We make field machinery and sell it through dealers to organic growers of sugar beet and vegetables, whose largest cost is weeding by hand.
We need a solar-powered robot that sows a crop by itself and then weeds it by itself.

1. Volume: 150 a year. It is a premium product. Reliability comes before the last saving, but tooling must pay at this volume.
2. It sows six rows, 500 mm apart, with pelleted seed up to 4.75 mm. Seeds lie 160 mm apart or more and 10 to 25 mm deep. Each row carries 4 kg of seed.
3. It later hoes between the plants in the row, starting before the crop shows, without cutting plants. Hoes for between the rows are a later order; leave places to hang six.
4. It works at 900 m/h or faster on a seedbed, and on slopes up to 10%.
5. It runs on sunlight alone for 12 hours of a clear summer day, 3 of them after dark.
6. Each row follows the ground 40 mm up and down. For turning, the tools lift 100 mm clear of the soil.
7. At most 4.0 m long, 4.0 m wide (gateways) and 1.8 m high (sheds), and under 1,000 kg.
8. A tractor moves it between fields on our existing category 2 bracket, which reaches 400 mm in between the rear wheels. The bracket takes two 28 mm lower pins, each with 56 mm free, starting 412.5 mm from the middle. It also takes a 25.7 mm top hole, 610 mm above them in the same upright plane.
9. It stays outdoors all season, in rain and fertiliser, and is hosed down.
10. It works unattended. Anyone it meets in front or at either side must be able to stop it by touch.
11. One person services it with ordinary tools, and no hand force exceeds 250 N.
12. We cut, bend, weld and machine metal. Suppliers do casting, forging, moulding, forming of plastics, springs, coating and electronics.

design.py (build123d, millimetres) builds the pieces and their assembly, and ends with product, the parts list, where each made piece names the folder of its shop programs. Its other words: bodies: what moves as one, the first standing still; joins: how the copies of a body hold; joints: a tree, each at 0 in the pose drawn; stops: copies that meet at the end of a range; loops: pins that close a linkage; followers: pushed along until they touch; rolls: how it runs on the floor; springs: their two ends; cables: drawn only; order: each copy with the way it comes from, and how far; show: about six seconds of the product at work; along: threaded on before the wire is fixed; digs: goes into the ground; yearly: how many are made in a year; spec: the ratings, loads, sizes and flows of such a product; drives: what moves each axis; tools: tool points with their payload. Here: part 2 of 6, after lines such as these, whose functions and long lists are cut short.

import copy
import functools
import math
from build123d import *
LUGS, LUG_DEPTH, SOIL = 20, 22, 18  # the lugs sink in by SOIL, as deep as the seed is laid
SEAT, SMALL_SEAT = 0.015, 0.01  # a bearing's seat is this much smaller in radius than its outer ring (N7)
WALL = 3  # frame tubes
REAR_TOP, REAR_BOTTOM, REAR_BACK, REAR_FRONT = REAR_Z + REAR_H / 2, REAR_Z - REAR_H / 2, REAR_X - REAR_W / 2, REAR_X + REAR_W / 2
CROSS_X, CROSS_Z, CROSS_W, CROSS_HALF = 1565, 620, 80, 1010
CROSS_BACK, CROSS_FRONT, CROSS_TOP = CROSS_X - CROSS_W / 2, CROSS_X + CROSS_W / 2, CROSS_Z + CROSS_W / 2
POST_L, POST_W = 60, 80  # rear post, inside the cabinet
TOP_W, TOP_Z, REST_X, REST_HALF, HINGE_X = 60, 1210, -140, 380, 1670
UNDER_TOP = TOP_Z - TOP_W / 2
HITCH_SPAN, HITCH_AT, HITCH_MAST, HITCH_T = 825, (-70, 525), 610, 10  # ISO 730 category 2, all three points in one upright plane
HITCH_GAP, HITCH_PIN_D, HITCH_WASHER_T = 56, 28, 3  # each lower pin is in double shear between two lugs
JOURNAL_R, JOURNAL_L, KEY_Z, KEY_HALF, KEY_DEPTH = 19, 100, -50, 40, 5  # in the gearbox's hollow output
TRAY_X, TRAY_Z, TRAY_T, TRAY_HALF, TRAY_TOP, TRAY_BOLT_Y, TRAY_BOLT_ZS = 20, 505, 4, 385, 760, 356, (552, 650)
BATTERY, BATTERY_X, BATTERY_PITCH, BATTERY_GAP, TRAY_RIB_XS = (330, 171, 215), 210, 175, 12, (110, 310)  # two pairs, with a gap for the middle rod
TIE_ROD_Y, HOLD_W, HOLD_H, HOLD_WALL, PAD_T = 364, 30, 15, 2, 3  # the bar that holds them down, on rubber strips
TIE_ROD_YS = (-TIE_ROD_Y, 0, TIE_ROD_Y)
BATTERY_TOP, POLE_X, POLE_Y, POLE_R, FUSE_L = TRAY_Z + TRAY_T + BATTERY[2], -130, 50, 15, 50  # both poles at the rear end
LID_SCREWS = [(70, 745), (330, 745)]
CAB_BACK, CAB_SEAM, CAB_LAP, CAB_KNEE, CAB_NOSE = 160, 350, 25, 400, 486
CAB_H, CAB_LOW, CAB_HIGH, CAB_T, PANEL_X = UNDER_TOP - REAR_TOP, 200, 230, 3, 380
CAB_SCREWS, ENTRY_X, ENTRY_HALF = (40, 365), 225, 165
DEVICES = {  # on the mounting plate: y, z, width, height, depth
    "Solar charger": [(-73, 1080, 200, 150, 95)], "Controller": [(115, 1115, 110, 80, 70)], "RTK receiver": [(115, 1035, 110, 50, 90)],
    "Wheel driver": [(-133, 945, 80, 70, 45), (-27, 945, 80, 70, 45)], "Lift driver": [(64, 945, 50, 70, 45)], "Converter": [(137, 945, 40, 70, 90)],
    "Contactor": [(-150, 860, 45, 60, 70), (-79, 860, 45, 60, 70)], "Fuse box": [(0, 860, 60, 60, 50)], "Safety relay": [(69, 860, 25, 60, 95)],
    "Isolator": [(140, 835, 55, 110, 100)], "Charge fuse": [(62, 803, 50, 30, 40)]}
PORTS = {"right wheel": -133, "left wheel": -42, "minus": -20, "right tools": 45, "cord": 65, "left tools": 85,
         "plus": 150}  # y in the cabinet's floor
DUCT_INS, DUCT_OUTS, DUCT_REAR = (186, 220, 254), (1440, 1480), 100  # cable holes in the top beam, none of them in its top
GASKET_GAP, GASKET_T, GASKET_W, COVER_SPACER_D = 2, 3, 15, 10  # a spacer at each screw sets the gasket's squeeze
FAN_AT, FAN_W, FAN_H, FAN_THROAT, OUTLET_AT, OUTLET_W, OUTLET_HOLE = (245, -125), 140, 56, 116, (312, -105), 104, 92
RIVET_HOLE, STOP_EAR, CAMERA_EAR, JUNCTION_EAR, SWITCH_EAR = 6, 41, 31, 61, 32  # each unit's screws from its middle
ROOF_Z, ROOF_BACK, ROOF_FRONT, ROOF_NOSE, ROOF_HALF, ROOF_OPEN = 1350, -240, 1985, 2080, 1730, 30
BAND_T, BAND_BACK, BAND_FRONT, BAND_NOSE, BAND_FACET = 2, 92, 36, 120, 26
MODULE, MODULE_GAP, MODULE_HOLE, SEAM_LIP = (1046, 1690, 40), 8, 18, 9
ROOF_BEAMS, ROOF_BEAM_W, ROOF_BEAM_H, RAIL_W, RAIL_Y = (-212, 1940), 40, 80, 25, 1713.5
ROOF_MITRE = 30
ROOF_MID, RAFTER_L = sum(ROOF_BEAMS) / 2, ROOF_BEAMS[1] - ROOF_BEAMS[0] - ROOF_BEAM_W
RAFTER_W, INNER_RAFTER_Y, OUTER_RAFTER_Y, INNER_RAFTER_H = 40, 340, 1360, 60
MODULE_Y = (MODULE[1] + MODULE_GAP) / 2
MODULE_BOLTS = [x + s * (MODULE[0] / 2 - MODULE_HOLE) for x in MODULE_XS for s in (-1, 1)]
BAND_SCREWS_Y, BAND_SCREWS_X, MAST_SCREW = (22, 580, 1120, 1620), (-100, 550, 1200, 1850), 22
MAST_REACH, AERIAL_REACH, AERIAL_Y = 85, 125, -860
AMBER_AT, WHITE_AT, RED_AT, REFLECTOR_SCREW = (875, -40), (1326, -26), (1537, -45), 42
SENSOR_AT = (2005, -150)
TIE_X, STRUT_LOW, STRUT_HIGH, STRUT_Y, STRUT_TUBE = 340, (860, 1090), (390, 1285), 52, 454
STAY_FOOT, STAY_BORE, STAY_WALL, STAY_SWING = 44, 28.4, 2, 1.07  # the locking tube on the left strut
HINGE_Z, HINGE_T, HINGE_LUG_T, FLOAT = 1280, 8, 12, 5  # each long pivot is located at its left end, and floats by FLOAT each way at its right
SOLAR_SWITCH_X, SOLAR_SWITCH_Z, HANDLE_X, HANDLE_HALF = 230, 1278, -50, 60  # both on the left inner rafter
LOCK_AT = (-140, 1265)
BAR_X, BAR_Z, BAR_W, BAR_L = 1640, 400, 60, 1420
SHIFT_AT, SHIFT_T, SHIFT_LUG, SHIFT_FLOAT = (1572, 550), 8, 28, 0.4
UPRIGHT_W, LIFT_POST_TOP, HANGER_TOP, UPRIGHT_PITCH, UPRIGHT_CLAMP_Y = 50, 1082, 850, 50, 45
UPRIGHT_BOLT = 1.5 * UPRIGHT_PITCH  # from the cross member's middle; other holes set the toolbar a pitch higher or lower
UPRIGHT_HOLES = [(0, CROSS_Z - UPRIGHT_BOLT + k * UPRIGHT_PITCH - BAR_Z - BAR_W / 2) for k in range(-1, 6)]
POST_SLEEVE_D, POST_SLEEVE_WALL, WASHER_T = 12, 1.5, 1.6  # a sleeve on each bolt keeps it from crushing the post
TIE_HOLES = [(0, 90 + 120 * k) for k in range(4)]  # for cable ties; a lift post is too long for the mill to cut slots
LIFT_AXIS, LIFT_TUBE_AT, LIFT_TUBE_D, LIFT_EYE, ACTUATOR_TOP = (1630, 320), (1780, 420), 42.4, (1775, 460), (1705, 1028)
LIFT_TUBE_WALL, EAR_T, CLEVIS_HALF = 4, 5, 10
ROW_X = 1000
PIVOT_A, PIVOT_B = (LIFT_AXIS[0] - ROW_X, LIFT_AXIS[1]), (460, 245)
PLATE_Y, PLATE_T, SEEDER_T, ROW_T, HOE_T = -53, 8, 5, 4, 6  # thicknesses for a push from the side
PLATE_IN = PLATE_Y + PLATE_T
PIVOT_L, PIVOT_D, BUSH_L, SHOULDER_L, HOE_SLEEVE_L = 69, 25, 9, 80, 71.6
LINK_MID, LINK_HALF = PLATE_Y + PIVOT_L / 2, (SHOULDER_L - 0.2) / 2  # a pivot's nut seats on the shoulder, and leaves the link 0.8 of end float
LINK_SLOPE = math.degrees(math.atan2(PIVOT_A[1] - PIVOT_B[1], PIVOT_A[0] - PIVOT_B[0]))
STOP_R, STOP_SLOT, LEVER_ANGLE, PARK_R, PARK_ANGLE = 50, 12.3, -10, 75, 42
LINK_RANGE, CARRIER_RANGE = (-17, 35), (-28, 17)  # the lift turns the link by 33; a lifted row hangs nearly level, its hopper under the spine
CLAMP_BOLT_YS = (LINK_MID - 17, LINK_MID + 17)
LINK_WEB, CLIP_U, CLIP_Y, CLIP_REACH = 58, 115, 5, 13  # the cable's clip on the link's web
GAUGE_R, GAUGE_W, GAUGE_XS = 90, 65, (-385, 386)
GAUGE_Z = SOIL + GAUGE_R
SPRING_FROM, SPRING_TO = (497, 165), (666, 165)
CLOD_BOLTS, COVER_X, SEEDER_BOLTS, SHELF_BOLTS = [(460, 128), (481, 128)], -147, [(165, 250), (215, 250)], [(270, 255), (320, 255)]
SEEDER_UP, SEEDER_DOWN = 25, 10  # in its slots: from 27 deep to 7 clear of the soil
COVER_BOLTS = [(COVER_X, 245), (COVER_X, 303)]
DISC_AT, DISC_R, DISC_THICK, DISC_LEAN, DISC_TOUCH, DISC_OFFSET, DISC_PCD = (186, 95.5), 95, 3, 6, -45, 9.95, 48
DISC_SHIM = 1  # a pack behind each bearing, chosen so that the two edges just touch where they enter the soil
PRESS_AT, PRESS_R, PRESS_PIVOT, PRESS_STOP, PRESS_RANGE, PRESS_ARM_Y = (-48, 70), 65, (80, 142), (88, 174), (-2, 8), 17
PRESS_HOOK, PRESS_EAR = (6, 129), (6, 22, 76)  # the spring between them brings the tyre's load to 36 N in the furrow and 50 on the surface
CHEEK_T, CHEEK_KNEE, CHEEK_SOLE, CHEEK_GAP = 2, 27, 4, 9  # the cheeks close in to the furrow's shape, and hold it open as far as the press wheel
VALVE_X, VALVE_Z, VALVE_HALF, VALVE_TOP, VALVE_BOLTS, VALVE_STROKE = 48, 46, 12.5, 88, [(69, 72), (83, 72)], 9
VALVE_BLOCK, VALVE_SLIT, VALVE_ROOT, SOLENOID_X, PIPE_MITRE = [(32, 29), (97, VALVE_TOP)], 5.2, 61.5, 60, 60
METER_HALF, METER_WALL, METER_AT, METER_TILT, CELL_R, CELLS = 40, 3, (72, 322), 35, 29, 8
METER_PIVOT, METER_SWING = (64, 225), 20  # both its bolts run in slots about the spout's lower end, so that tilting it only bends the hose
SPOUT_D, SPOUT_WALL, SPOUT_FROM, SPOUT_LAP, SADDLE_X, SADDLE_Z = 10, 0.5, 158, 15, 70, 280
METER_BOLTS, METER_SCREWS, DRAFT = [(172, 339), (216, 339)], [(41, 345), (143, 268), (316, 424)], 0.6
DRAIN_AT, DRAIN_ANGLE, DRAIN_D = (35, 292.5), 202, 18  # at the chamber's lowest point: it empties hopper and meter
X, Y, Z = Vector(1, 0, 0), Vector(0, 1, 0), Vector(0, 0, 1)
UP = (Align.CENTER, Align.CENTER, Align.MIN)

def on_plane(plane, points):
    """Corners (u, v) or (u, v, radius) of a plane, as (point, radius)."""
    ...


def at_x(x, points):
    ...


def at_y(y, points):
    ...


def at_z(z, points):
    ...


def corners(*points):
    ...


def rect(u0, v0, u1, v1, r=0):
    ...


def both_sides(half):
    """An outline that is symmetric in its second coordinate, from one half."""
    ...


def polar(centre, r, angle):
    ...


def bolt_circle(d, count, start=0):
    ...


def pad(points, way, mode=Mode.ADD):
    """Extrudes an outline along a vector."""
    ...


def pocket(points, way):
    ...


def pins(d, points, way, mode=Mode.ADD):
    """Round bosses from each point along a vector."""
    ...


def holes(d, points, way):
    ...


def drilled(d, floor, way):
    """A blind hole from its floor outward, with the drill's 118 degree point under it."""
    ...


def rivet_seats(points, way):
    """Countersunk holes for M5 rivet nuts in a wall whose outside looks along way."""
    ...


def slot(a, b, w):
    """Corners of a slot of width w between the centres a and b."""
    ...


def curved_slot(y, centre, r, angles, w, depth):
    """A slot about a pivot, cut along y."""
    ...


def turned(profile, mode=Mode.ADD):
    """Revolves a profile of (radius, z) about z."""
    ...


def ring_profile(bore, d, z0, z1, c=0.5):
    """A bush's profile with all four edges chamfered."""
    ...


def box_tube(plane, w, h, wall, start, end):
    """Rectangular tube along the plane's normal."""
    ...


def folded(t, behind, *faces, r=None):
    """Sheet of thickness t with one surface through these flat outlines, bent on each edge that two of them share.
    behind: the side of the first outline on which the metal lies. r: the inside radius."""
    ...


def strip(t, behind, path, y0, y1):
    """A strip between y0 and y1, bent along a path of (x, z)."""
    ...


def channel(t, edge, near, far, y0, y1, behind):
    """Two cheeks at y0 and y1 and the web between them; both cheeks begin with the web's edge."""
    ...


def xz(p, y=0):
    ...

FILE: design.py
def make_drive_brake():
    with BuildPart() as part:
        turned([(0, -228), (42, -228), (42, -254, 2), (30, -254), (30, -272, 4), (0, -272)])
    return part.part


def make_shaft_key():
    with BuildPart() as part:
        pad(at_y(JOURNAL_R - KEY_DEPTH, slot((0, -KEY_HALF), (0, KEY_HALF), 10)), Y * 8)
    return part.part


def make_lock_nut():
    with BuildPart() as part:
        turned([(20, 0), (28, 0), (29, 1), (29, 6), (25, 9), (20, 9)])
        with PolarLocations(29, 4):
            Box(6, 6, 9, align=UP, mode=Mode.SUBTRACT)
    return part.part


def plain_ring(bore, d, width):
    with BuildPart() as part:
        turned(rect(bore / 2, 0, d / 2, width))
    return part.part


def grooved_ring(face, gap, track, width, track_w):
    low, high = (width - track_w) / 2, (width + track_w) / 2
    with BuildPart() as part:
        steps = [(face, 0), (gap, 0), (gap, low), (track, low), (track, high), (gap, high), (gap, width), (face, width)]
        turned([(d / 2, z) for d, z in steps])
    return part.part


def make_shaft_seal(bore, d, width):
    with BuildPart() as part:
        turned([(d / 2, 0), (d / 2, width), (bore / 2, width), (bore / 2, width - 3), (d / 2 - 3, width - 3), (d / 2 - 3, 0)])
    return part.part


# ================================================================ battery box and cabinet
def make_battery_tray():
    x0, x1, h, z = TRAY_X, REAR_BACK, TRAY_HALF, TRAY_Z
    with BuildPart() as part:
        floor = at_z(z, both_sides([(x0, h - 12), (x0 + 12, h - 12), (x0 + 12, h), (x1 - 12, h), (x1 - 12, h - 70), (x1 - 45, h - 90)]))
        sides = [at_y(s * h, [(x0 + 12, z), (x1 - 12, z), (x1 - 12, z + 12), (x1, z + 12), (x1, TRAY_TOP), (x0, TRAY_TOP), (x0, z + 12),
                              (x0 + 12, z + 12)]) for s in (-1, 1)]
        flanges = [at_x(x1, [(s * h, z + 12), (s * h, TRAY_TOP), (s * (h - 62), TRAY_TOP, 8), (s * (h - 62), z + 12, 8)]) for s in (-1, 1)]
        lip = at_x(x0, [(12 - h, z), (h - 12, z), (h - 12, z + 22, 5), (12 - h, z + 22, 5)])
        folded(TRAY_T, Z, floor, *sides, *flanges, lip)
        holes(11, at_x(x1, rect(-TRAY_BOLT_Y, TRAY_BOLT_ZS[0], TRAY_BOLT_Y, TRAY_BOLT_ZS[1])), -X * TRAY_T)
        holes(9, at_z(z, [(BATTERY_X, y) for y in TIE_ROD_YS]), Z * TRAY_T)
        holes(4, at_y(-h, LID_SCREWS), Y * 2 * h)
    return part.part


def make_tray_rib():
    with BuildPart() as part:
        box_tube(Plane.ZX, 25, 25, 2, 10 - TRAY_HALF, TRAY_HALF - 10)
    return part.part


def make_battery_lid():
    x0, x1, h, z = TRAY_X - 3, REAR_BACK - 3, TRAY_HALF + 2, TRAY_TOP + 5
    with BuildPart() as part:
        top = at_z(z, both_sides([(x0, h - 7), (x0 + 7, h - 7), (x0 + 7, h), (x1, h)]))
        skirts = [at_y(s * h, [(x0 + 7, z), (x1, z), (x1, z - 34, 4), (x0 + 7, z - 34, 4)]) for s in (-1, 1)]
        folded(2, -Z, top, *skirts, at_x(x0, [(7 - h, z), (h - 7, z), (h - 7, z - 50, 4), (7 - h, z - 50, 4)]))
        holes(5, at_y(-h, LID_SCREWS), Y * 2 * h)
        pocket(at_z(z, rect(ENTRY_X - 25, -ENTRY_HALF - 5, x1 + 20, ENTRY_HALF + 5, 10)), -Z * 2)  # it slides off past the cables
    return part.part


BATTERY_YS = sorted(s * ((BATTERY_GAP + BATTERY[1]) / 2 + k * BATTERY_PITCH) for s in (-1, 1) for k in (0, 1))


def make_battery_grid():
    a, b = BATTERY[0] / 2 + 0.3, BATTERY[1] / 2 + 0.3
    with BuildPart() as part:
        pad(at_z(0, rect(-a - 8, 6 - TIE_ROD_Y, a + 8, TIE_ROD_Y - 6, 8)), Z * 3)
        for y in BATTERY_YS:
            pocket(at_z(0, rect(-a, y - b, a, y + b, 4)), Z * 3)
        pocket(at_z(0, rect(-10, -BATTERY_GAP, 10, BATTERY_GAP)), Z * 3)  # for the middle rod
    return part.part


def make_battery_bar():
    with BuildPart() as part:
        box_tube(Plane.ZX, HOLD_H, HOLD_W, HOLD_WALL, -TIE_ROD_Y - 13, TIE_ROD_Y + 13)
        holes(9, at_z(-HOLD_H / 2, [(0, y) for y in TIE_ROD_YS]), Z * HOLD_H)
    return part.part


def make_battery_pad():  # it evens out the heights of a pair
    with BuildPart() as part:
        pad(at_z(0, rect(-12, 12 - TIE_ROD_Y / 2, 12, TIE_ROD_Y / 2 - 12)), Z * PAD_T)
    return part.part


def make_battery():
    length, width, height = BATTERY
    with BuildPart() as part:
        pad(at_z(0, rect(-length / 2, -width / 2, length / 2, width / 2, 6)), Z * height)
        pins(18, at_z(height, [(POLE_X, s * POLE_Y) for s in (-1, 1)]), Z * 14)
    return part.part


def pole_clamp(reach):
    with BuildPart() as part:
        pad(at_z(1, rect(-POLE_R, -POLE_R, reach, POLE_R, 6)), Z * 18)
        holes(18, at_z(1, [(0, 0)]), Z * 13)
    return part.part


def make_pole_clamp():
    return pole_clamp(POLE_R)


def make_pole_fuse():
    return pole_clamp(FUSE_L)


def cabinet_side(z):
    """Half width of the cabinet, and the x of its knee, at z above its floor."""
    y = CAB_LOW + (CAB_HIGH - CAB_LOW) * z / CAB_H
    return y, CAB_KNEE + (CAB_NOSE - CAB_KNEE) * (y - CAB_LOW) / (POST_W / 2 + 1 - CAB_LOW)


CAB_LEAN = Vector(0, CAB_H, CAB_LOW - CAB_HIGH).normalized()
CAB_WALL = Plane((0, CAB_LOW, 0), x_dir=-X, z_dir=CAB_LEAN)  # the left wall's outside, from the cabinet's floor


def cabinet_plate(z):
    y, knee = cabinet_side(z)
    pad(at_z(0, both_sides([(CAB_BACK + 2 + GASKET_GAP, y, 3), (knee, y, 4), (CAB_NOSE, POST_W / 2), (REAR_BACK, POST_W / 2)])), Z * CAB_T)


def make_cabinet_floor():
    with BuildPart() as part:
        cabinet_plate(0)
        pocket(at_z(0, rect(ENTRY_X - 14, -ENTRY_HALF, ENTRY_X + 14, ENTRY_HALF, 6)), Z * CAB_T)
        holes(RIVET_HOLE, at_z(0, [(ENTRY_X, s * (ENTRY_HALF + 10)) for s in (-1, 1)]), Z * CAB_T)
        (x, y), half = OUTLET_AT, OUTLET_HOLE / 2
        pocket(at_z(0, rect(x - half, y - half, x + half, y + half, 6)), Z * CAB_T)
        holes(RIVET_HOLE, at_z(0, [(x, y + s * (OUTLET_W / 2 + 6)) for s in (-1, 1)]), Z * CAB_T)
    return part.part


def make_cabinet_roof():
    with BuildPart() as part:
        cabinet_plate(CAB_H - CAB_T)
        holes(29, at_z(0, [(x, 0) for x in DUCT_INS]), Z * CAB_T)
        holes(FAN_THROAT, at_z(0, [FAN_AT]), Z * CAB_T)
        holes(RIVET_HOLE, at_z(0, [(FAN_AT[0], FAN_AT[1] + s * (FAN_W / 2 + 6)) for s in (-1, 1)]), Z * CAB_T)
    return part.part


def cabinet_screws(s, out=0, floor=0):
    lean = Vector(0, s * CAB_LEAN.Y, CAB_LEAN.Z)
    return [(Vector(CAB_SEAM - CAB_LAP / 2, s * cabinet_side(z)[0], floor + z) + lean * out, 0) for z in CAB_SCREWS], lean


def cabinet_wall(s):
    low, high = CAB_T, CAB_H - CAB_T - 0.15
    (y0, k0), (y1, k1), lap, nose = cabinet_side(low), cabinet_side(high), CAB_SEAM - CAB_LAP, POST_W / 2 + 1
    with BuildPart() as part:
        knee = [(k0, s * y0, low), (k1, s * y1, high)]
        folded(2, -Y * s, corners(*knee, (lap, s * y1, high), (lap, s * y0, low)),
               corners(*knee, (CAB_NOSE, s * nose, high), (CAB_NOSE, s * nose, low)))
        rivet_seats(*cabinet_screws(s))
    return part.part


def make_left_cabinet_wall():
    return cabinet_wall(1)


def make_right_cabinet_wall():
    return cabinet_wall(-1)


def cabinet_wrap(t, behind, hole, r):
    """Sheet round the cabinet's back and sides, with one surface on the inside of the cover."""
    low, high = 0, CAB_H - 0.5
    y0, y1 = cabinet_side(low)[0] + GASKET_GAP, cabinet_side(high)[0] + GASKET_GAP
    back = at_x(CAB_BACK + 2, [(-y0, low), (y0, low), (y1, high), (-y1, high)])
    sides = [corners((CAB_BACK + 2, s * y0, low), (CAB_BACK + 2, s * y1, high), (CAB_SEAM, s * y1, high), (CAB_SEAM, s * y0, low)) for s in (-1, 1)]
    folded(t, behind, back, *sides, r=r)
    for s in (-1, 1):
        spots, lean = cabinet_screws(s, -5)
        holes(hole, spots, lean * 10)
    pocket(on_plane(CAB_WALL.offset(-5), rect(-321, 70, -270, 150, 12)), CAB_LEAN * 10)  # window for the isolator


def make_cabinet_cover():
    with BuildPart() as part:
        cabinet_wrap(2, -X, 5.5, 3.5)
    return part.part


def make_cover_gasket():  # a frame of strip inside the cover and round its window, squeezed by a third
    lap, z0, z1 = CAB_SEAM - CAB_LAP, GASKET_W, CAB_H - GASKET_W
    with BuildPart() as part:
        cabinet_wrap(GASKET_T, X, COVER_SPACER_D + 1, 0.5)
        pocket(at_y(-300, rect(0, z0, lap, z1)), Y * 300)
        pocket(at_y(0, [(0, z0), (lap, z0), (lap, 56), (256, 56), (256, 165), (lap, 165), (lap, z1), (0, z1)]), Y * 300)
    return part.part


def make_mounting_plate():
    with BuildPart() as part:
        pad(at_x(0, rect(-190, REAR_TOP + CAB_T, 190, UNDER_TOP - CAB_T, 3)), X * 4)
        holes(4, at_x(0, [(y + s * (w / 2 + 6), z) for spots in DEVICES.values() for y, z, w, _, _ in spots for s in (-1, 1)]), X * 4)
    return part.part


def boxed_unit(width, height, depth, r=3):
    """A bought unit in its case, standing on z = 0, with a screw ear on each side along x."""
    with BuildPart() as part:
        pad(at_z(0, rect(-width / 2, -height / 2, width / 2, height / 2, r)), Z * depth)
        pad(at_z(0, rect(-width / 2 - 11, -8, width / 2 + 11, 8, 3)), Z * 3)
        for d, depth in ((4.5, 3), (7.2, 0.7)):
            holes(d, at_z(0, [(s * (width / 2 + 6), 0) for s in (-1, 1)]), Z * depth)
    return part.part


def make_device(name):
    with BuildPart() as part:
        width, height, depth = DEVICES[name][0][2:]
        add(boxed_unit(width, height, depth))
        if name == "Isolator":  # its handle lies in a cup, whose rim the gasket round the cover's window presses on
            y, z = DEVICES[name][0][:2]
            pad(at_x(width / 2, rect(-95, 56, -8, 114, 12)), X * 50)
            pocket(at_x(width / 2 + 2, rect(-93, 58, -10, 112, 10)), X * 48)
            split(bisect_by=Plane((cabinet_side(z - REAR_TOP)[0] - y, 0, 0), z_dir=(-CAB_LEAN.Y, CAB_LEAN.Z, 0)))
            pins(36, at_x(width / 2, [(-37, 82)]), X * 10)
            pad(at_x(width / 2 + 10, rect(-55, 76, -19, 88, 4)), X * 18)
    return part.part


def make_filter_fan():  # its impeller and filter mat aren't drawn
    half = FAN_W / 2
    with BuildPart() as part:
        add(boxed_unit(FAN_W, FAN_W, FAN_H, 10))
        pocket(at_z(3, rect(2 - half, 2 - half, half - 2, half - 2, 8)), Z * (FAN_H - 5))
        holes(FAN_THROAT, at_z(0, [(0, 0)]), Z * 3)
        for z in range(14, FAN_H - 8, 9):  # louvres
            pocket(at_y(-half, rect(15 - half, z, half - 15, z + 5)), Y * FAN_W)
        for r in range(26, FAN_THROAT // 2, 10):  # finger guard
            turned(rect(r, 0, r + 1.5, 2))
        Box(FAN_THROAT + 4, 4, 3, align=UP)
        Box(4, FAN_THROAT + 4, 3, align=UP)
        pins(40, at_z(0, [(0, 0)]), Z * 28)
    return part.part


def make_outlet_filter():  # its mat and flap aren't drawn
    half = OUTLET_HOLE / 2 - 2
    with BuildPart() as part:
        add(boxed_unit(OUTLET_W, OUTLET_W, 14, 6))
        for y in range(-40, 41, 10):
            pocket(at_z(0, rect(-half, y - 3.5, half, y + 3.5)), Z * 14)
    return part.part


def make_cable_entry():
    with BuildPart() as part:
        pad(at_z(0, rect(-ENTRY_HALF - 18, -22, ENTRY_HALF + 18, 22, 8)), Z * 5)
        for d, depth in ((4.5, 5), (7.2, 0.7)):
            holes(d, at_z(0, [(s * (ENTRY_HALF + 10), 0) for s in (-1, 1)]), Z * depth)
        for name, y in PORTS.items():
            holes(18 if "wheel" in name else 13, at_z(0, [(y, 0)]), Z * 5)
    return part.part


def make_grommet(wall, cables=()):
    """Open, or shut by a membrane that grips these cables."""
    with BuildPart() as part:
        turned([(11.4, 1.5), (14, 1.5), (14, 0), (12.5, 0), (12.5, -wall), (13, -wall), (12.2, -wall - 3), (11.4, -wall - 3)])
        if cables:
            pins(23, at_z(0, [(0, 0)]), Z * 1.5)
        for x, y, d in cables:
            holes(d, at_z(0, [(x, -y)]), Z * 1.5)
    return part.part


def make_operator_panel():
    with BuildPart() as part:
        pad(at_z(0, rect(-80, -115, 80, 115, 8)), Z * 93)
        holes(6, at_z(0, [(-30, 0), (30, 0)]), Z * 12)
    return part.part


def make_panel_face():
    with BuildPart() as part:
        pad(at_z(93, rect(-70, -105, 70, 105, 6)), Z * 2)
        pad(at_z(95, rect(0, -30, 55, 90, 3)), Z * 2)
        pins(14, at_z(95, [(-40, y) for y in range(-20, 90, 25)]), Z * 2)
        pins(34, at_z(95, [(15, -70)]), Z * 8)
        pins(12, at_z(103, [(15, -70)]), Z * 30)
    return part.part


def make_stop_button():
    with BuildPart() as part:
        turned([(0, 0), (13, 0), (13, 14), (20, 16, 2), (20, 26, 6), (0, 30)])
    return part.part


# ================================================================ roof
def make_roof_beam():
    end, top, slope = ROOF_HALF - 4, ROOF_BEAM_H / 2, math.tan(math.radians(ROOF_MITRE))
    with BuildPart() as part:
        box_tube(Plane.ZX, ROOF_BEAM_H, ROOF_BEAM_W, 2, -end, end)
        for s in (-1, 1):
            pocket(at_x(-ROOF_BEAM_W, [(s * (end + 5), top), (s * (end + 5), -top - 5), (s * (end - ROOF_BEAM_H * slope), -top - 5),
                                       (s * (end - ROOF_BEAM_H * slope), -top), (s * end, top)]), X * 2 * ROOF_BEAM_W)
        spots = [s * y for y in BAND_SCREWS_Y for s in (-1, 1)] + [AERIAL_Y + s * MAST_SCREW for s in (-1, 1)]
        rivet_seats(at_z(top, [(0, y) for y in spots]), Z)
    return part.part


def make_roof_rail():
    with BuildPart() as part:
        box_tube(Plane.YZ, RAIL_W, RAIL_W, 2, -RAFTER_L / 2, RAFTER_L / 2)
        rivet_seats(at_z(RAIL_W / 2, [(x - ROOF_MID, 0) for x in BAND_SCREWS_X]), Z)
    return part.part


def rafter(height):  # the modules' holes are drilled after welding
    box_tube(Plane.YZ, RAFTER_W, height, 2, -RAFTER_L / 2, RAFTER_L / 2)
    holes(7, at_z(height / 2, [(x - ROOF_MID, 0) for x in MODULE_BOLTS]), -Z * 2)
    holes(13, at_z(-height / 2, [(x - ROOF_MID, 0) for x in MODULE_BOLTS]), Z * 2)  # for the driver


def make_inner_rafter():
    middle = ROOF_Z - MODULE[2] - INNER_RAFTER_H / 2
    with BuildPart() as part:
        rafter(INNER_RAFTER_H)
        holes(13, at_y(-RAFTER_W / 2, [(HINGE_X - ROOF_MID, HINGE_Z - middle)]), Y * RAFTER_W)  # for the hinge screw's end
        for x, reach in ((SOLAR_SWITCH_X, STOP_EAR), (HANDLE_X, HANDLE_HALF + 14)):
            holes(RIVET_HOLE, at_y(RAFTER_W / 2, [(x + s * reach - ROOF_MID, SOLAR_SWITCH_Z - middle) for s in (-1, 1)]), -Y * 2)
    return part.part


def make_outer_rafter():
    with BuildPart() as part:
        rafter(RAFTER_W)
    return part.part


def make_roof_tie():
    with BuildPart() as part:
        box_tube(Plane.ZX, INNER_RAFTER_H, RAFTER_W, WALL, RAFTER_W / 2 - INNER_RAFTER_Y, INNER_RAFTER_Y - RAFTER_W / 2)
        holes(6, at_z(-INNER_RAFTER_H / 2, [(0, 200)]), Z * WALL)  # vent
    return part.part


def make_hinge_lug():
    with BuildPart() as part:
        pad(at_y(-HINGE_LUG_T / 2, rect(-40, -22, 40, 22, 8)), Y * HINGE_LUG_T)
        holes(10, at_y(-HINGE_LUG_T / 2, [(0, 0)]), Y * HINGE_LUG_T)
    return part.part


def make_strut_lug():
    with BuildPart() as part:
        back = TIE_X + RAFTER_W / 2 - STRUT_HIGH[0]
        pad(at_y(-3, [(back, -30), (18, -18, 18), (18, 18, 18), (back, 18)]), Y * 6)
        holes(10, at_y(-3, [(0, 0)]), Y * 6)
    return part.part


def make_lock_tongue():
    with BuildPart() as part:
        back = ROOF_BEAMS[0] + ROOF_BEAM_W / 2 - LOCK_AT[0]
        pad(at_y(0, [(back, 8), (-16, -16, 16), (16, -16, 16), (16, 16, 10), (back, 40)]), Y * 6)
        pocket(at_y(0, slot((-2.5, 0), (2.5, 0), 13)), Y * 6)
    return part.part


FLANGE_BACK, FLANGE_FRONT, FLANGE_SIDE = ROOF_BEAMS[0] + 22, ROOF_BEAMS[1] - 22, RAIL_Y - RAIL_W / 2
NOSE_WAY = Vector(ROOF_HALF, ROOF_NOSE - ROOF_FRONT, 0).normalized()


def nose_x(y):
    return ROOF_NOSE + (ROOF_FRONT - ROOF_NOSE) * abs(y) / ROOF_HALF


def side_band(s):
    x0, x1, y, f = ROOF_BACK + 1, ROOF_FRONT - 1, s * ROOF_HALF, BAND_FACET
    crease = [Vector(x0, y, -BAND_BACK), Vector(x1, y, -BAND_FRONT)]
    inward, along = Vector(0, -s * f, -f), (crease[1] - crease[0]).normalized()
    u0, u1 = ROOF_MID - 1, ROOF_MID + 1  # each flange is slit at its middle
    a, b = [(crease[0] + crease[1]) / 2 + along * k for k in (-1, 1)]
    with BuildPart() as part:
        wall = corners(*[(x, y, 0) for x in (x0, u0, u1, x1)], *map(tuple, (crease[1], b, a, crease[0])))
        tops = [at_z(0, [(x, y), (u, y), (u, s * FLANGE_SIDE), (end, s * FLANGE_SIDE)])
                for x, u, end in ((x0, u0, FLANGE_BACK + 2), (x1, u1, FLANGE_FRONT - 2))]
        facets = [[(p, 0) for p in (end, slit, slit + inward, end + inward + along * k * (f + 2))]
                  for end, slit, k in ((crease[0], a, 1), (crease[1], b, -1))]
        folded(BAND_T, -Y * s, wall, *tops, *facets)
        holes(5.5, at_z(0, [(x, s * RAIL_Y) for x in BAND_SCREWS_X]), -Z * BAND_T)
        holes(3, at_y(y, [(AMBER_AT[0] + k * REFLECTOR_SCREW, AMBER_AT[1]) for k in (-1, 1)]), -Y * s * BAND_T)
    return part.part


def make_left_band():
    return side_band(1)


def make_right_band():
    return side_band(-1)


def rear_band(s):
    x, y0, y1, z, f = ROOF_BACK, s * 0.5, s * (ROOF_HALF - 2.5), -BAND_BACK, BAND_FACET
    with BuildPart() as part:
        wall = corners((x, y0, 0), (x, y1, 0), (x, y1, z), (x, y0, z))
        top = corners((x, y0, 0), (x, y1, 0), (FLANGE_BACK, s * (FLANGE_SIDE - 3), 0), (FLANGE_BACK, y0, 0))
        facet = corners((x, y0, z), (x, y1, z), (x + f, y1 - s * (f + 1), z - f), (x + f, y0, z - f))
        folded(BAND_T, X, wall, top, facet)
        spots = [s * y for y in BAND_SCREWS_Y] + [AERIAL_Y + k * MAST_SCREW for k in (-1, 1) if s * AERIAL_Y > 0]
        holes(5.5, at_z(0, [(ROOF_BEAMS[0], y) for y in spots]), -Z * BAND_T)
        holes(3, at_x(x, [(s * RED_AT[0] + k * REFLECTOR_SCREW, RED_AT[1]) for k in (-1, 1)]), X * BAND_T)
    return part.part


def make_left_rear_band():
    return rear_band(1)


def make_right_rear_band():
    return rear_band(-1)


def white_reflector_plane(s):
    return Plane((nose_x(WHITE_AT[0]), s * WHITE_AT[0], WHITE_AT[1]), x_dir=(-s * NOSE_WAY.Y, NOSE_WAY.X, 0), z_dir=(NOSE_WAY.X, s * NOSE_WAY.Y, 0))


def front_band(s):
    y0, y1, f = s * 0.6, s * (ROOF_HALF - 2.5), BAND_FACET
    x0, x1 = nose_x(y0), nose_x(y1)
    crease = [Vector(x0, y0, -BAND_NOSE), Vector(x1, y1, -BAND_FRONT)]
    inward, along = Vector(-f, 0, -f), (crease[1] - crease[0]).normalized()
    with BuildPart() as part:
        wall = corners((x0, y0, 0), (x1, y1, 0), tuple(crease[1]), tuple(crease[0]))
        top = corners((x0, y0, 0), (x1, y1, 0), (FLANGE_FRONT, s * (FLANGE_SIDE - 3), 0), (FLANGE_FRONT, y0, 0))
        facet = [(p, 0) for p in (*crease, crease[1] + inward - along * (f + 2), crease[0] + inward)]
        folded(BAND_T, -X, wall, top, facet)
        holes(5.5, at_z(0, [(ROOF_BEAMS[1], s * y) for y in BAND_SCREWS_Y]), -Z * BAND_T)
        plane = white_reflector_plane(s)
        holes(3, on_plane(plane, [(k * REFLECTOR_SCREW, 0) for k in (-1, 1)]), -plane.z_dir * BAND_T)
        if s * SENSOR_AT[1] > 0:
            holes(3, at_z(0, [(SENSOR_AT[0], SENSOR_AT[1] + k * 41) for k in (-1, 1)]), -Z * BAND_T)
            holes(25, at_z(0, [(SENSOR_AT[0], SENSOR_AT[1] + 80)]), -Z * BAND_T)  # cable way
    return part.part


def make_left_front_band():
    return front_band(1)


def make_right_front_band():
    return front_band(-1)


def mast_bracket(reach):
    with BuildPart() as part:
        strip(3, Z, [(-14, 0), (24, 0), (42, 15), (reach + 24, 15)], -33, 33)
        holes(5.5, at_z(0, [(0, s * MAST_SCREW) for s in (-1, 1)]), Z * 3)
        holes(16.5, at_z(15, [(reach, 0)]), Z * 3)
    return part.part


def make_antenna_bracket():
    return mast_bracket(MAST_REACH)


def make_aerial_bracket():
    return mast_bracket(AERIAL_REACH)


def make_dome_antenna():
    with BuildPart() as part:
        turned([(0, 16), (7.94, 16), (7.94, 0), (22, 0), (26, 10, 8), (76, 24, 2), (76, 30, 3), (44, 48, 90), (0, 50)])
    return part.part


def make_rod_aerial():
    with BuildPart() as part:
        turned([(0, 16), (7.94, 16), (7.94, 0), (14, 0), (14, 24), (11, 28), (11, 168, 4), (0, 168)])
    return part.part


def make_reflector():
    with BuildPart() as part:
        pad(at_z(0, rect(-52, -20, 52, 20, 7)), Z * 10)
        chamfer(part.edges().group_by(Axis.Z)[-1], 2)
        holes(4.2, at_z(0, [(s * REFLECTOR_SCREW, 0) for s in (-1, 1)]), Z * 10)
    return part.part


MODULE_SLOTS = [(s * (MODULE[0] / 2 - MODULE_HOLE), y - MODULE_Y) for s in (-1, 1) for y in (INNER_RAFTER_Y, OUTER_RAFTER_Y)]


def make_module_frame():
    a, b, h = MODULE[0] / 2, MODULE[1] / 2, MODULE[2]
    with BuildPart() as part:
        pad(at_z(-h, rect(-a, -b, a, b)), Z * h)
        pocket(at_z(-h, rect(32 - a, 32 - b, a - 32, b - 32)), Z * 2)
        pocket(at_z(2 - h, rect(9 - a, 9 - b, a - 9, b - 9)), Z * h)
        for x, y in MODULE_SLOTS:  # its maker's 9 x 14 mounting slots
            pocket(at_z(-h, slot((x, y - 2.5), (x, y + 2.5), 9)), Z * 2)
    return part.part


def make_seam_seal(length):
    with BuildPart() as part:  # its stem hangs in the gap between two modules; its lips are bedded in silicone on their frames
        half = [(-12, 2), (0, 2.5), (0, SEAM_LIP), (1, SEAM_LIP), (2, 3)]
        pad(at_x(-length / 2, [(y, z) for z, y in both_sides(half)]), X * length)
    return part.part


def make_switch_knob():
    with BuildPart() as part:
        pins(44, at_z(0, [(0, 0)]), Z * 6)
        pad(at_z(6, rect(-21, -6, 21, 6, 5)), Z * 18)
    return part.part


def make_roof_handle():
    h = HANDLE_HALF
    with BuildPart() as part:
        pad(at_y(-9, [(-h - 22, 0), (7 - h, 0), (7 - h, 28, 5), (h - 7, 28, 5), (h - 7, 0), (h + 22, 0), (h + 22, 3), (h + 2, 3), (h + 2, 36, 12),
                      (-h - 2, 36, 12), (-h - 2, 3), (-h - 22, 3)]), Y * 18)
        for d, depth in ((4.5, 3), (7.2, 0.7)):
            holes(d, at_z(0, [(s * (h + 14), 0) for s in (-1, 1)]), Z * depth)
    return part.part


def make_module_laminate():
    a, b = MODULE[0] / 2 - 9, MODULE[1] / 2 - 9
    with BuildPart() as part:
        pad(at_z(-1, rect(-a, -b, a, b)), -Z * 4.5)
        pad(at_z(-5.5, rect(-55, 60 - b, 55, 150 - b, 6)), -Z * 22)
    return part.part


def swung(point, centre, angle):
    """A point (x, z) turned about a centre by an angle about y."""
    return polar(centre, math.dist(point, centre), math.degrees(math.atan2(point[1] - centre[1], point[0] - centre[0])) - angle)


STRUT_L = math.dist(STRUT_LOW, STRUT_HIGH)
STRUT_STROKE = math.dist(STRUT_LOW, swung(STRUT_HIGH, (HINGE_X, HINGE_Z), ROOF_OPEN)) - STRUT_L


def strut_eye(z):
    pad(at_y(-4.6, slot((0, 0), (0, z), 22)), Y * 9.2)
    holes(12.1, at_y(-5, [(0, 0)]), Y * 10)


def make_strut_tube():
    with BuildPart() as part:
        turned([(0, 36), (12, 36), (14, 38), (14, STRUT_TUBE), (7.05, STRUT_TUBE), (7.05, STRUT_TUBE - 20), (12, STRUT_TUBE - 20),
                (12, STRUT_TUBE - 35.2 - STRUT_STROKE), (0, STRUT_TUBE - 35.2 - STRUT_STROKE)])
        strut_eye(30)
    return part.part


def make_strut_rod():
    piston = STRUT_L - STRUT_TUBE + 20 + STRUT_STROKE
    with BuildPart() as part:
        turned([(0, 36), (7, 36), (7, piston), (11.95, piston), (11.95, piston + 15), (0, piston + 15)])
        strut_eye(32)
    return part.part

# With the roof open, the cylinder has drawn 3 out of this tube, and the leaf spring in its foot tips it against the rod. Its rim then stands under
# the cylinder's end and props the roof without the gas springs, until a hand presses it back in line. The leaf spring isn't drawn
def make_strut_lock_tube():
    r, rim = STAY_BORE / 2, STRUT_L - STRUT_TUBE + STRUT_STROKE - 3
    with BuildPart() as part:
        turned([(7.1, STAY_FOOT), (r + STAY_WALL, STAY_FOOT, 2), (r + STAY_WALL, rim), (r, rim), (r, STAY_FOOT + 4), (7.1, STAY_FOOT + 4)])
    return part.part


def make_lock_pin():
    with BuildPart() as part:
        turned([(0, 26), (11, 26, 3), (11, 18), (7, 14), (7, 0), (5, 0), (5, -24), (4, -25), (0, -25)])
    return part.part


def make_antenna_bolt():
    with BuildPart() as part:  # 5/8-11 UNC
        hexagon(23.8, 0, 10)
        shank(15.88, 16)
    return part.part


def make_hitch_pin():
    grip = HITCH_GAP + 2 * HITCH_T
    with BuildPart() as part:  # ISO 730 category 2 lower link pin; its washer seats on the shoulder
        hexagon(41, 0, 12)
        turned([(0, 0), (HITCH_PIN_D / 2, 0), (HITCH_PIN_D / 2, 1 - grip), (HITCH_PIN_D / 2 - 1, -grip), (10, -grip), (10, -grip - 29),
                (9, -grip - 30), (0, -grip - 30)])
    return part.part


# ================================================================ toolbar and lift
def make_toolbar():
    with BuildPart() as part:
        box_tube(Plane.ZX, BAR_W, BAR_W, WALL, -BAR_L / 2, BAR_L / 2)
        holes(6, at_z(-BAR_W / 2, [(0, 0)]), Z * WALL)  # vent
    return part.part


def make_toolbar_end():
    x, z, h = LIFT_AXIS[0] - BAR_X, LIFT_AXIS[1] - BAR_Z, BAR_W / 2
    with BuildPart() as part:
        pad(at_y(-4, [(-h, h, 4.5), (-h, z - 20, 20), (x + 20, z - 20, 20), (h, -h - 10, 10), (h, h, 4.5)]), Y * 8)
        holes(10, at_y(-4, [(x, z)]), Y * 8)
    return part.part


def upright(top):
    box_tube(Plane.XY, BAR_W, UPRIGHT_W, WALL, 0, top - BAR_Z - BAR_W / 2)
    holes(POST_SLEEVE_D + 0.2, at_x(BAR_W / 2, UPRIGHT_HOLES), -X * WALL)
    holes(8.5, at_x(-BAR_W / 2, UPRIGHT_HOLES), X * WALL)


def make_lift_post():
    with BuildPart() as part:
        upright(LIFT_POST_TOP)
        holes(6, at_x(-BAR_W / 2, [(0, 20)]), X * WALL)  # drain
        holes(8.5, at_y(-UPRIGHT_W / 2, TIE_HOLES), Y * UPRIGHT_W)
    return part.part


def make_toolbar_hanger():
    with BuildPart() as part:
        upright(HANGER_TOP)
    return part.part


def make_post_sleeve():
    return plain_ring(POST_SLEEVE_D - 2 * POST_SLEEVE_WALL, POST_SLEEVE_D, BAR_W - WALL)


def make_upright_clamp():
    with BuildPart() as part:
        half = [(-62, 62, 10), (-20, UPRIGHT_BOLT + 18, 10), (20, UPRIGHT_BOLT + 18, 10), (62, 62, 10)]
        pad(at_x(0, both_sides(half)), X * 5)
        holes(11, at_x(0, rect(-UPRIGHT_CLAMP_Y, -CROSS_W / 2 - 5, UPRIGHT_CLAMP_Y, CROSS_W / 2 + 5)), X * 5)
        holes(9, at_x(0, [(0, s * UPRIGHT_BOLT) for s in (-1, 1)]), X * 5)
    return part.part


def make_shift_lug():  # tapped M12
    x, z = SHIFT_AT
    with BuildPart() as part:
        pad(at_y(-SHIFT_T / 2, [(CROSS_FRONT, z - 12), (CROSS_FRONT, z + 20), (x - 15, z + 15, 15), (x - 15, z - 15, 15)]), Y * SHIFT_T)
        holes(12, at_y(-SHIFT_T / 2, [SHIFT_AT]), Y * SHIFT_T)
    return part.part


def make_actuator_ear():
    back, top = BAR_X + BAR_W / 2 - ACTUATOR_TOP[0], LIFT_POST_TOP - ACTUATOR_TOP[1]
    with BuildPart() as part:
        pad(at_y(-EAR_T / 2, [(back, top), (back, -22), (18, -18, 16), (18, 12, 16)]), Y * EAR_T)
        holes(12.3, at_y(-EAR_T / 2, [(0, 0)]), Y * EAR_T)
    return part.part


LIFT_ENDS = {1: BAR_L / 2 + 9.5, -1: BAR_L / 2 + 9.5 + FLOAT}


def make_lift_tube():
    with BuildPart() as part:
        pins(LIFT_TUBE_D, at_y(-LIFT_ENDS[-1], [(0, 0)]), Y * sum(LIFT_ENDS.values()))
        holes(LIFT_TUBE_D - 2 * LIFT_TUBE_WALL, at_y(-LIFT_ENDS[-1], [(0, 0)]), Y * sum(LIFT_ENDS.values()))
        holes(6, at_z(-LIFT_TUBE_D / 2, [(0, 60)]), Z * 6)  # vent
    return part.part


def make_lift_arm():
    with BuildPart() as part:
        pad(at_y(-4, slot((0, 0), (LIFT_TUBE_AT[0] - LIFT_AXIS[0], LIFT_TUBE_AT[1] - LIFT_AXIS[1]), 50)), Y * 8)
        holes(14, at_y(-4, [(0, 0)]), Y * 8)
    return part.part


def make_lift_lug():
    x, z = LIFT_EYE[0] - LIFT_TUBE_AT[0], LIFT_EYE[1] - LIFT_TUBE_AT[1]
    with BuildPart() as part:
        pad(at_y(-EAR_T / 2, [(-27, 4), (27, 4), (x + 15, z + 16, 15), (x - 15, z + 16, 15)]), Y * EAR_T)
        holes(LIFT_TUBE_D + 0.2, at_y(-EAR_T / 2, [(0, 0)]), Y * EAR_T)
        holes(12.3, at_y(-EAR_T / 2, [(x, z)]), Y * EAR_T)
    return part.part


ACTUATOR_L = math.dist(ACTUATOR_TOP, LIFT_EYE)


def make_actuator():
    with BuildPart() as part:  # z runs down the rod, y toward the motor
        pad(at_x(-27, rect(-26, 40, 112, 140, 14)), X * 54)
        pad(at_z(140, rect(-19, -20, 19, 20, 9)), Z * (ACTUATOR_L - 218))
        strut_eye(36)
        holes(22.1, at_z(ACTUATOR_L - 78, [(0, 0)]), -Z * 300)
    return part.part


def make_actuator_rod():
    with BuildPart() as part:
        turned([(0, 36), (11, 36), (11, 377.8), (0, 377.8)])
        strut_eye(32)
    return part.part


# ================================================================ row unit: clamp, link and carrier
def along_link(u, v, r=0):
    """A corner u behind the link's pivot and v above its line."""
    return (*polar(polar(PIVOT_A, -u, LINK_SLOPE), v, LINK_SLOPE + 90), r)


LINK_STOP, CARRIER_STOP = polar(PIVOT_A, STOP_R, LEVER_ANGLE), polar(PIVOT_B, STOP_R, LINK_SLOPE)
LINK_PARK = polar(PIVOT_A, PARK_R, LEVER_ANGLE)  # the stop screw moves to this hole to lock a spare link
CLIP_PLANE = Plane(xz(along_link(CLIP_U, LINK_WEB), CLIP_Y), x_dir=xz(polar((0, 0), 1, LINK_SLOPE)), z_dir=xz(polar((0, 0), 1, LINK_SLOPE + 90)))
CLAMP_X = BAR_X + BAR_W / 2 - ROW_X
CLAMP_NECK, CLAMP_BROW = [(604, 343, 22), (604, 296, 22)], [(730, 330, 20), (730, 400, 60), (700, 448, 12)]


def make_row_clamp():  # the brake can't fold so deep a U: the far cheek is welded on
    x, edge = CLAMP_X, [(CLAMP_X, 448), (CLAMP_X, 348)]
    leg = [(636, 272, 10), (654, 255, 15), (654, 132, 10), (682, 132, 10), (694, 285, 30)]
    with BuildPart() as part:
        web = [*at_y(PLATE_Y, edge), *at_y(PLATE_Y + PIVOT_L, edge[::-1])]
        folded(ROW_T, X, web, at_y(PLATE_Y, [*edge, (x + 14, 348), (x + 14, 343), *CLAMP_NECK, *leg, *CLAMP_BROW]))
        holes(9, at_x(x, [(y, BAR_Z + s * (BAR_W / 2 + 4)) for y in CLAMP_BOLT_YS for s in (-1, 1)]), X * ROW_T)
        holes(PIVOT_D + 0.2, at_y(PLATE_Y, [PIVOT_A]), Y * ROW_T)
        curved_slot(PLATE_Y, PIVOT_A, STOP_R, [LEVER_ANGLE - a for a in LINK_RANGE], STOP_SLOT, ROW_T)
        holes(STOP_SLOT, at_y(PLATE_Y, [polar(PIVOT_A, PARK_R, LEVER_ANGLE - PARK_ANGLE)]), Y * ROW_T)
        holes(6, at_y(PLATE_Y, [(SPRING_TO[0], SPRING_TO[1] + 15 * k) for k in range(-1, 5)]), Y * ROW_T)
    return part.part


def make_clamp_cheek():
    x = CLAMP_X + ROW_T
    with BuildPart() as part:
        pad(at_y(0, [(x, 448), (x, 343, 3), *CLAMP_NECK, (672, 288, 30), *CLAMP_BROW]), -Y * ROW_T)
        holes(10, at_y(0, [LINK_STOP]), -Y * ROW_T)  # for the stop screw's key
        holes(PIVOT_D + 0.2, at_y(0, [PIVOT_A]), -Y * ROW_T)
    return part.part


def pivot_tube(length):
    with BuildPart() as part:
        turned(ring_profile(14, PIVOT_D, 0, length))
    return part.part


def make_pivot_tube():
    return pivot_tube(PIVOT_L)


def make_hoe_sleeve():
    return pivot_tube(HOE_SLEEVE_L)


def make_flanged_bush():  # as pressed in; it is sold oversize
    with BuildPart() as part:
        turned([(6.02, 1), (10, 1), (10, 0), (7, 0), (7, 1.5 - BUSH_L), (6.6, 1 - BUSH_L), (6.02, 1 - BUSH_L)])
    return part.part


def make_row_link():
    near, far = LINK_MID - LINK_HALF, LINK_MID + LINK_HALF
    rear = [along_link(162, 30, 6), along_link(210, 22, 22), along_link(210, -24, 22), along_link(110, -18, 60), along_link(10, -26, 26)]
    with BuildPart() as part:
        lever = [(690, 288, 40), (820, 318, 9), (819, 338, 9), (650, 347, 30), along_link(58, 30, 6)]
        channel(ROW_T, [along_link(70, LINK_WEB), along_link(150, LINK_WEB)], [*rear, *lever],
                [*rear, along_link(-24, -24, 22), along_link(-24, 24, 22), along_link(58, 30, 6)], near, far, -Z)
        holes(12.1, at_y(near, [PIVOT_A, PIVOT_B, CARRIER_STOP]), Y * 2 * LINK_HALF)
        holes(10.2, at_y(near, [LINK_STOP, LINK_PARK]), Y * ROW_T)
        holes(4.5, on_plane(CLIP_PLANE, [(0, -CLIP_REACH)]), -CLIP_PLANE.z_dir * ROW_T)
    return part.part


def make_cable_clip():
    with BuildPart() as part:
        pad(at_x(-6, [(-CLIP_REACH - 6, 0), (4.5, 0, 4.4), (4.5, 9, 4.4), (-4.5, 9, 4.4), (-4.5, 2), (-CLIP_REACH - 6, 2)]), X * 12)
        holes(6, at_x(-6, [(0, 4.5)]), X * 12)
        holes(4.3, at_z(0, [(0, -CLIP_REACH)]), Z * 2)
    return part.part


def make_side_plate():
    humps = [(268, 292, 10), (240, 322, 12), (135, 322, 12), (90, 268, 14), (65, 268, 14), (25, 322, 12), (-10, 322, 12), (-55, 268, 14),
             (-85, 268, 14), (-130, 322, 12), (-165, 322, 12), (-205, 268, 20)]
    tail = [(-345, 262, 150), (-412, 100, 20), (-372, 82, 20), (-312, 215, 110)]
    nose = [(345, 215, 25), (364, 150, 60), (362, 84, 22), (410, 84, 22), (440, 108, 10), (492, 108, 8), (492, 147, 2), (509, 147, 4), (509, 183, 4),
            (486, 205, 15), (532, 232, 14), (516, 292, 24)]
    with BuildPart() as part:
        pad(at_y(PLATE_Y, [*humps, *tail, *nose]), Y * PLATE_T)
        through = Y * PLATE_T
        holes(PIVOT_D + 0.2, at_y(PLATE_Y, [PIVOT_B]), through)
        holes(12.5, at_y(PLATE_Y, [(x, GAUGE_Z) for x in GAUGE_XS]), through)
        holes(8.5, at_y(PLATE_Y, [*CLOD_BOLTS, *COVER_BOLTS, *SEEDER_BOLTS, *SHELF_BOLTS]), through)
        holes(8, at_y(PLATE_Y, [SPRING_FROM, (8, 303), (188, 303)]), through)
        pocket(at_y(PLATE_Y, rect(4, 236, 12.5, 244.5)), through)
        curved_slot(PLATE_Y, PIVOT_B, STOP_R, [LINK_SLOPE + a for a in CARRIER_RANGE], STOP_SLOT, PLATE_T)
    return part.part


SPRING_L = 144


def make_row_spring():
    return plain_ring(24, 30, SPRING_L)


def rim_bolts(points, z, flats, height):
    """The heads or nuts of the bolts that join a small wheel's two halves."""
    with BuildSketch(Plane.XY.offset(z)) as heads:
        with Locations(*points):
            RegularPolygon(flats / 2, 6, major_radius=False)
    extrude(heads.sketch, amount=height)


def make_gauge_wheel():
    half = GAUGE_W / 2
    with BuildPart() as part:
        turned(both_sides([(8.05, half - 2), (20, half - 2), (24, half - 9), (60, half - 9), (64, half), (GAUGE_R - 3, half, 12), (GAUGE_R, 10, 60)]))
        for z in range(-20, 21, 8):  # tread grooves
            turned(rect(GAUGE_R - 3.5, z - 0.75, GAUGE_R + 1, z + 0.75), Mode.SUBTRACT)
        for s in (-1, 1):
            rim_bolts(bolt_circle(88, 6), s * (half - 9), 10, s * 4)
    return part.part


def make_gauge_spindle():
    half = GAUGE_W / 2
    with BuildPart() as part:
        turned([(0, PLATE_Y - 16), (6, PLATE_Y - 16), (6, PLATE_IN), (11, PLATE_IN), (11, 1.8 - half), (8, 1.8 - half), (8, half - 1.8),
                (12, half - 1.8), (12, half), (5, half), (5, half + 6), (0, half + 6)])
    return part.part


def make_clod_plough():
    y = PLATE_Y - ROW_T
    with BuildPart() as part:
        tab = at_y(y, [(510, 40), (510, 135), (496, 135), (490, 146, 4), (450, 146, 8), (450, 108, 8), (490, 40, 4)])
        folded(ROW_T, Y, tab, corners((510, y, 40), (510, y, 135), (538, 40, 135, 6), (538, 40, 40, 6)))
        holes(8.5, at_y(y, CLOD_BOLTS), Y * ROW_T)
    return part.part


def make_cover_plough():
    x, y = COVER_X, PLATE_IN
    notches = [p for z in range(352, 300, -12) for p in ((x - 20, z), (x - 15, z - 2), (x - 15, z - 7), (x - 20, z - 9))]
    with BuildPart() as part:
        shank = at_y(y, [(x - 24, 125), (x - 24, SOIL), (x + 20, SOIL, 14), (x + 20, 358), (x + 25, 364, 5), (x + 25, 396, 15), (x - 25, 396, 15),
                         (x - 25, 364, 5), *notches, (x - 20, 140), (x - 14, 132, 3), (x - 14, 125)])
        folded(ROW_T, Y, shank, corners((x - 24, y, 125), (x - 24, y, SOIL), (x - 88, -8, SOIL, 10), (x - 88, -8, 48, 10)))
        pocket(at_y(y, slot((x - 7, 378), (x + 7, 378), 17)), Y * ROW_T)
        pocket(at_y(y, slot((x, 225), (x, 325), 8.5)), Y * ROW_T)
    return part.part


# ================================================================ row unit: seeder
def make_seeder_frame():
    t, x0, x1, z = SEEDER_T, 100, 236, 197
    teeth = [(x - back, 392 - down) for x in range(208, 176, -8) for back, down in ((0, 0), (2, 4))]  # the meter's tilt is read from them
    upper = [(x0, z), (x1, z), (x1, 322, 10), (242, 362, 12), *teeth, (176, 392), (165, 392, 20), (116, 376, 8), (116, 358, 8), (148, 332, 20),
             (148, 315, 20), (x0, 280, 20)]
    lower = [(x0, z), (x1, z), (228, 98, 20), (205, 70, 20), (152, 38, 20), (134, 4, 30), (60, 4, 3), (60, 28), (112, 28, 3), (112, 60, 3), (62, 60),
             (62, 84), (100, 84, 5), (100, 108, 12), (64, 126, 14), (64, 160, 14), (78, 185, 8), (x0, 185, 3)]
    with BuildPart() as part:
        folded(t, Y, at_y(PLATE_IN, upper), at_z(z, rect(x0, PLATE_IN, x1, -t / 2)), at_y(-t / 2, lower))
        for x, z in SEEDER_BOLTS:
            pocket(at_y(PLATE_IN, slot((x, z - SEEDER_UP), (x, z + SEEDER_DOWN), 8.5)), Y * t)
        for bolt in METER_BOLTS:  # the slots tilt the meter for other seeds
            reach = Vector(bolt) - Vector(METER_PIVOT)
            angle = math.degrees(math.atan2(reach.Y, reach.X))
            curved_slot(PLATE_IN, METER_PIVOT, reach.length, (angle, angle + METER_SWING), 6.6, t)
        holes(5.5, at_y(-t / 2, VALVE_BOLTS), Y * t)
        holes(10.2, at_y(-t / 2, [PRESS_PIVOT, PRESS_STOP]), Y * t)
    return part.part


def disc_plane(s):
    """The inner face of the opening disc on side s; its x points to where the two discs meet."""
    touch, lean = xz(polar((0, 0), 1, DISC_TOUCH)), math.radians(DISC_LEAN)
    return Plane(xz(DISC_AT, s * DISC_OFFSET), x_dir=touch * math.cos(lean) - Y * s * math.sin(lean),
                 z_dir=Y * s * math.cos(lean) + touch * math.sin(lean))


STUB_ROOT = (SEEDER_T / 2 - DISC_OFFSET) / math.cos(math.radians(DISC_LEAN))


def make_disc_stub():
    with BuildPart() as part:  # M12 end
        turned([(0, -12), (8, -12), (8, DISC_THICK - DISC_SHIM), (6, DISC_THICK - DISC_SHIM), (6, 28), (5, 29), (0, 29)])
        split(bisect_by=Plane((0, 0, STUB_ROOT), z_dir=(-math.sin(math.radians(DISC_LEAN)), 0, math.cos(math.radians(DISC_LEAN)))))
    return part.part


EDGE_LAND, EDGE_ANGLE = 0.5, 20


def disc_blank():
    with BuildPart() as part:
        turned(rect(13.5, 0, DISC_R, DISC_THICK))
        holes(5.5, at_z(0, bolt_circle(DISC_PCD, 3, 60)), Z * DISC_THICK)
    return part.part


def make_opening_disc():
    with BuildPart() as part:
        add(disc_blank())
        turned([(DISC_R, EDGE_LAND), (DISC_R, DISC_THICK), (DISC_R - (DISC_THICK - EDGE_LAND) / math.tan(math.radians(EDGE_ANGLE)), DISC_THICK)],
               Mode.SUBTRACT)
    return part.part


def make_disc_hub():
    with BuildPart() as part:  # seat for a sealed 6201 bearing
        turned([(16.5, 0), (29, 0), (29, 5), (19.5, 5), (19.5, 15), (18, 17), (14, 17), (14, 10), (16 - SMALL_SEAT, 10), (16 - SMALL_SEAT, 0.5)])
        holes(5, at_z(0, bolt_circle(DISC_PCD, 3, 60)), Z * 5)
    return part.part


METER_PLANE = Plane(xz(METER_AT), x_dir=xz(polar((0, 0), 1, 90 - METER_TILT)),
                    z_dir=xz(polar((0, 0), 1, -METER_TILT)))  # z runs toward the motor, y to the right
SEED_WINDOW, DRAIN_WAY = (0, CELL_R), xz(polar((0, 0), 1, DRAIN_ANGLE))
PIPE_LOW = Vector(VALVE_X, 0, VALVE_TOP - 12)
PIPE_RUN = METER_PLANE.from_local_coords((*SEED_WINDOW, 3)) - PIPE_LOW
PIPE_WAY, PIPE_L = PIPE_RUN.normalized(), round(PIPE_RUN.length) - 2
PIPE_PLANE = Plane(PIPE_LOW, x_dir=METER_PLANE.z_dir - PIPE_WAY * METER_PLANE.z_dir.dot(PIPE_WAY), z_dir=PIPE_WAY)


def make_valve_body():
    (x0, z0), (x1, z1) = VALVE_BLOCK
    with BuildPart() as part:
        pad(at_y(-VALVE_HALF, rect(x0, z0, x1, z1)), Y * 2 * VALVE_HALF)
        pocket(at_y(-VALVE_SLIT / 2, rect(VALVE_ROOT, z0, x1, z1)), Y * VALVE_SLIT)
        holes(8, at_z(z0, [(VALVE_X, 0)]), Z * (PIPE_LOW.Z + 2 - z0))
        drilled(11.9, PIPE_LOW - PIPE_WAY, PIPE_WAY * 20)
        drilled(19, Vector(SOLENOID_X, 0, VALVE_Z), X * 50)
        holes(8.5, at_x(VALVE_X - 5, [(0, VALVE_Z)]), X * 20)
        holes(5.5, at_y(-VALVE_HALF, VALVE_BOLTS), Y * 2 * VALVE_HALF)
    return part.part


def make_solenoid():
    with BuildPart() as part:
        turned([(4.05, 0), (9.5, 0), (9.5, 34), (0, 34), (0, 20 + VALVE_STROKE), (4.05, 20 + VALVE_STROKE)])
    return part.part


def make_solenoid_plunger():
    with BuildPart() as part:
        turned([(0, -10), (2, -10), (2, -2), (4, -2), (4, 20), (0, 20)])
    return part.part


def make_valve_gate():
    with BuildPart() as part:
        turned([(0, -16.8), (3.5, -16.8), (4, -16.3), (4, -2), (2, -2), (2, -12), (0, -12)])
    return part.part


def coulter_cheek(s):
    y, sole, (x, hook_y, top) = s * VALVE_HALF, s * CHEEK_GAP / 2, PRESS_EAR
    knee, root = [(2, CHEEK_KNEE), (116, CHEEK_KNEE)], [(x + 10, top), (x - 10, top)]
    reliefs = [(x + 13, top), (x + 13, top - 8, 1.4), (x + 10, top - 8, 1.4), *root, (x - 10, top - 8, 1.4), (x - 13, top - 8, 1.4), (x - 13, top)]
    ear = [at_z(top, [(x + 10, y), (x - 10, y), (x - 10, hook_y + 7, 6), (x + 10, hook_y + 7, 6)])]
    wall = [*knee, (99, 48, 40), (88, 84, 4), (30, 84, 3), (24, top, 3), *reliefs * (s > 0), (-14, top, 5), (-22, CHEEK_KNEE + 4, 4),
            (-2, CHEEK_KNEE + 4, 3)]
    skirt = [*at_y(y, knee), *at_y(sole, [(141, CHEEK_SOLE, 3), (2, CHEEK_SOLE, 6)])]
    with BuildPart() as part:
        folded(CHEEK_T, Y * s, at_y(y, wall), skirt, *ear * (s > 0))
        holes(5.5, at_y(y, VALVE_BOLTS), Y * s * CHEEK_T)
        if s > 0:
            holes(4, at_z(top, [(x, hook_y)]), -Z * CHEEK_T)
    return part.part


def make_coulter_cheek():
    return coulter_cheek(-1)


def make_left_coulter_cheek():  # the press spring hooks in its ear
    return coulter_cheek(1)


def make_seed_pipe():  # a hose; with the meter at the end of its slots it bends on a radius of 90
    return plain_ring(SPOUT_D, 12, SPOUT_FROM + SPOUT_LAP)


def make_seed_spout():  # it is fast in the meter, with its slanted mouth under the seed window
    length = PIPE_L - SPOUT_FROM
    with BuildPart() as part:
        turned(rect(SPOUT_D / 2 - SPOUT_WALL, 0, SPOUT_D / 2, length + 12))
        split(bisect_by=Plane((0, 0, length), z_dir=xz(polar((0, 0), 1, 90 + PIPE_MITRE))), keep=Keep.BOTTOM)
    return part.part


def make_hose_tie():
    with BuildPart() as part:
        turned(rect(6, 0, 7.2, 4))
        pad(at_z(-0.5, rect(-2.5, 6.5, 2.5, 11, 1)), Z * 5)
    return part.part


def make_seed_sensor():
    with BuildPart() as part:
        turned([(6.05, 0), (11, 0, 1), (11, 14, 2), (6.05, 14)])
    return part.part
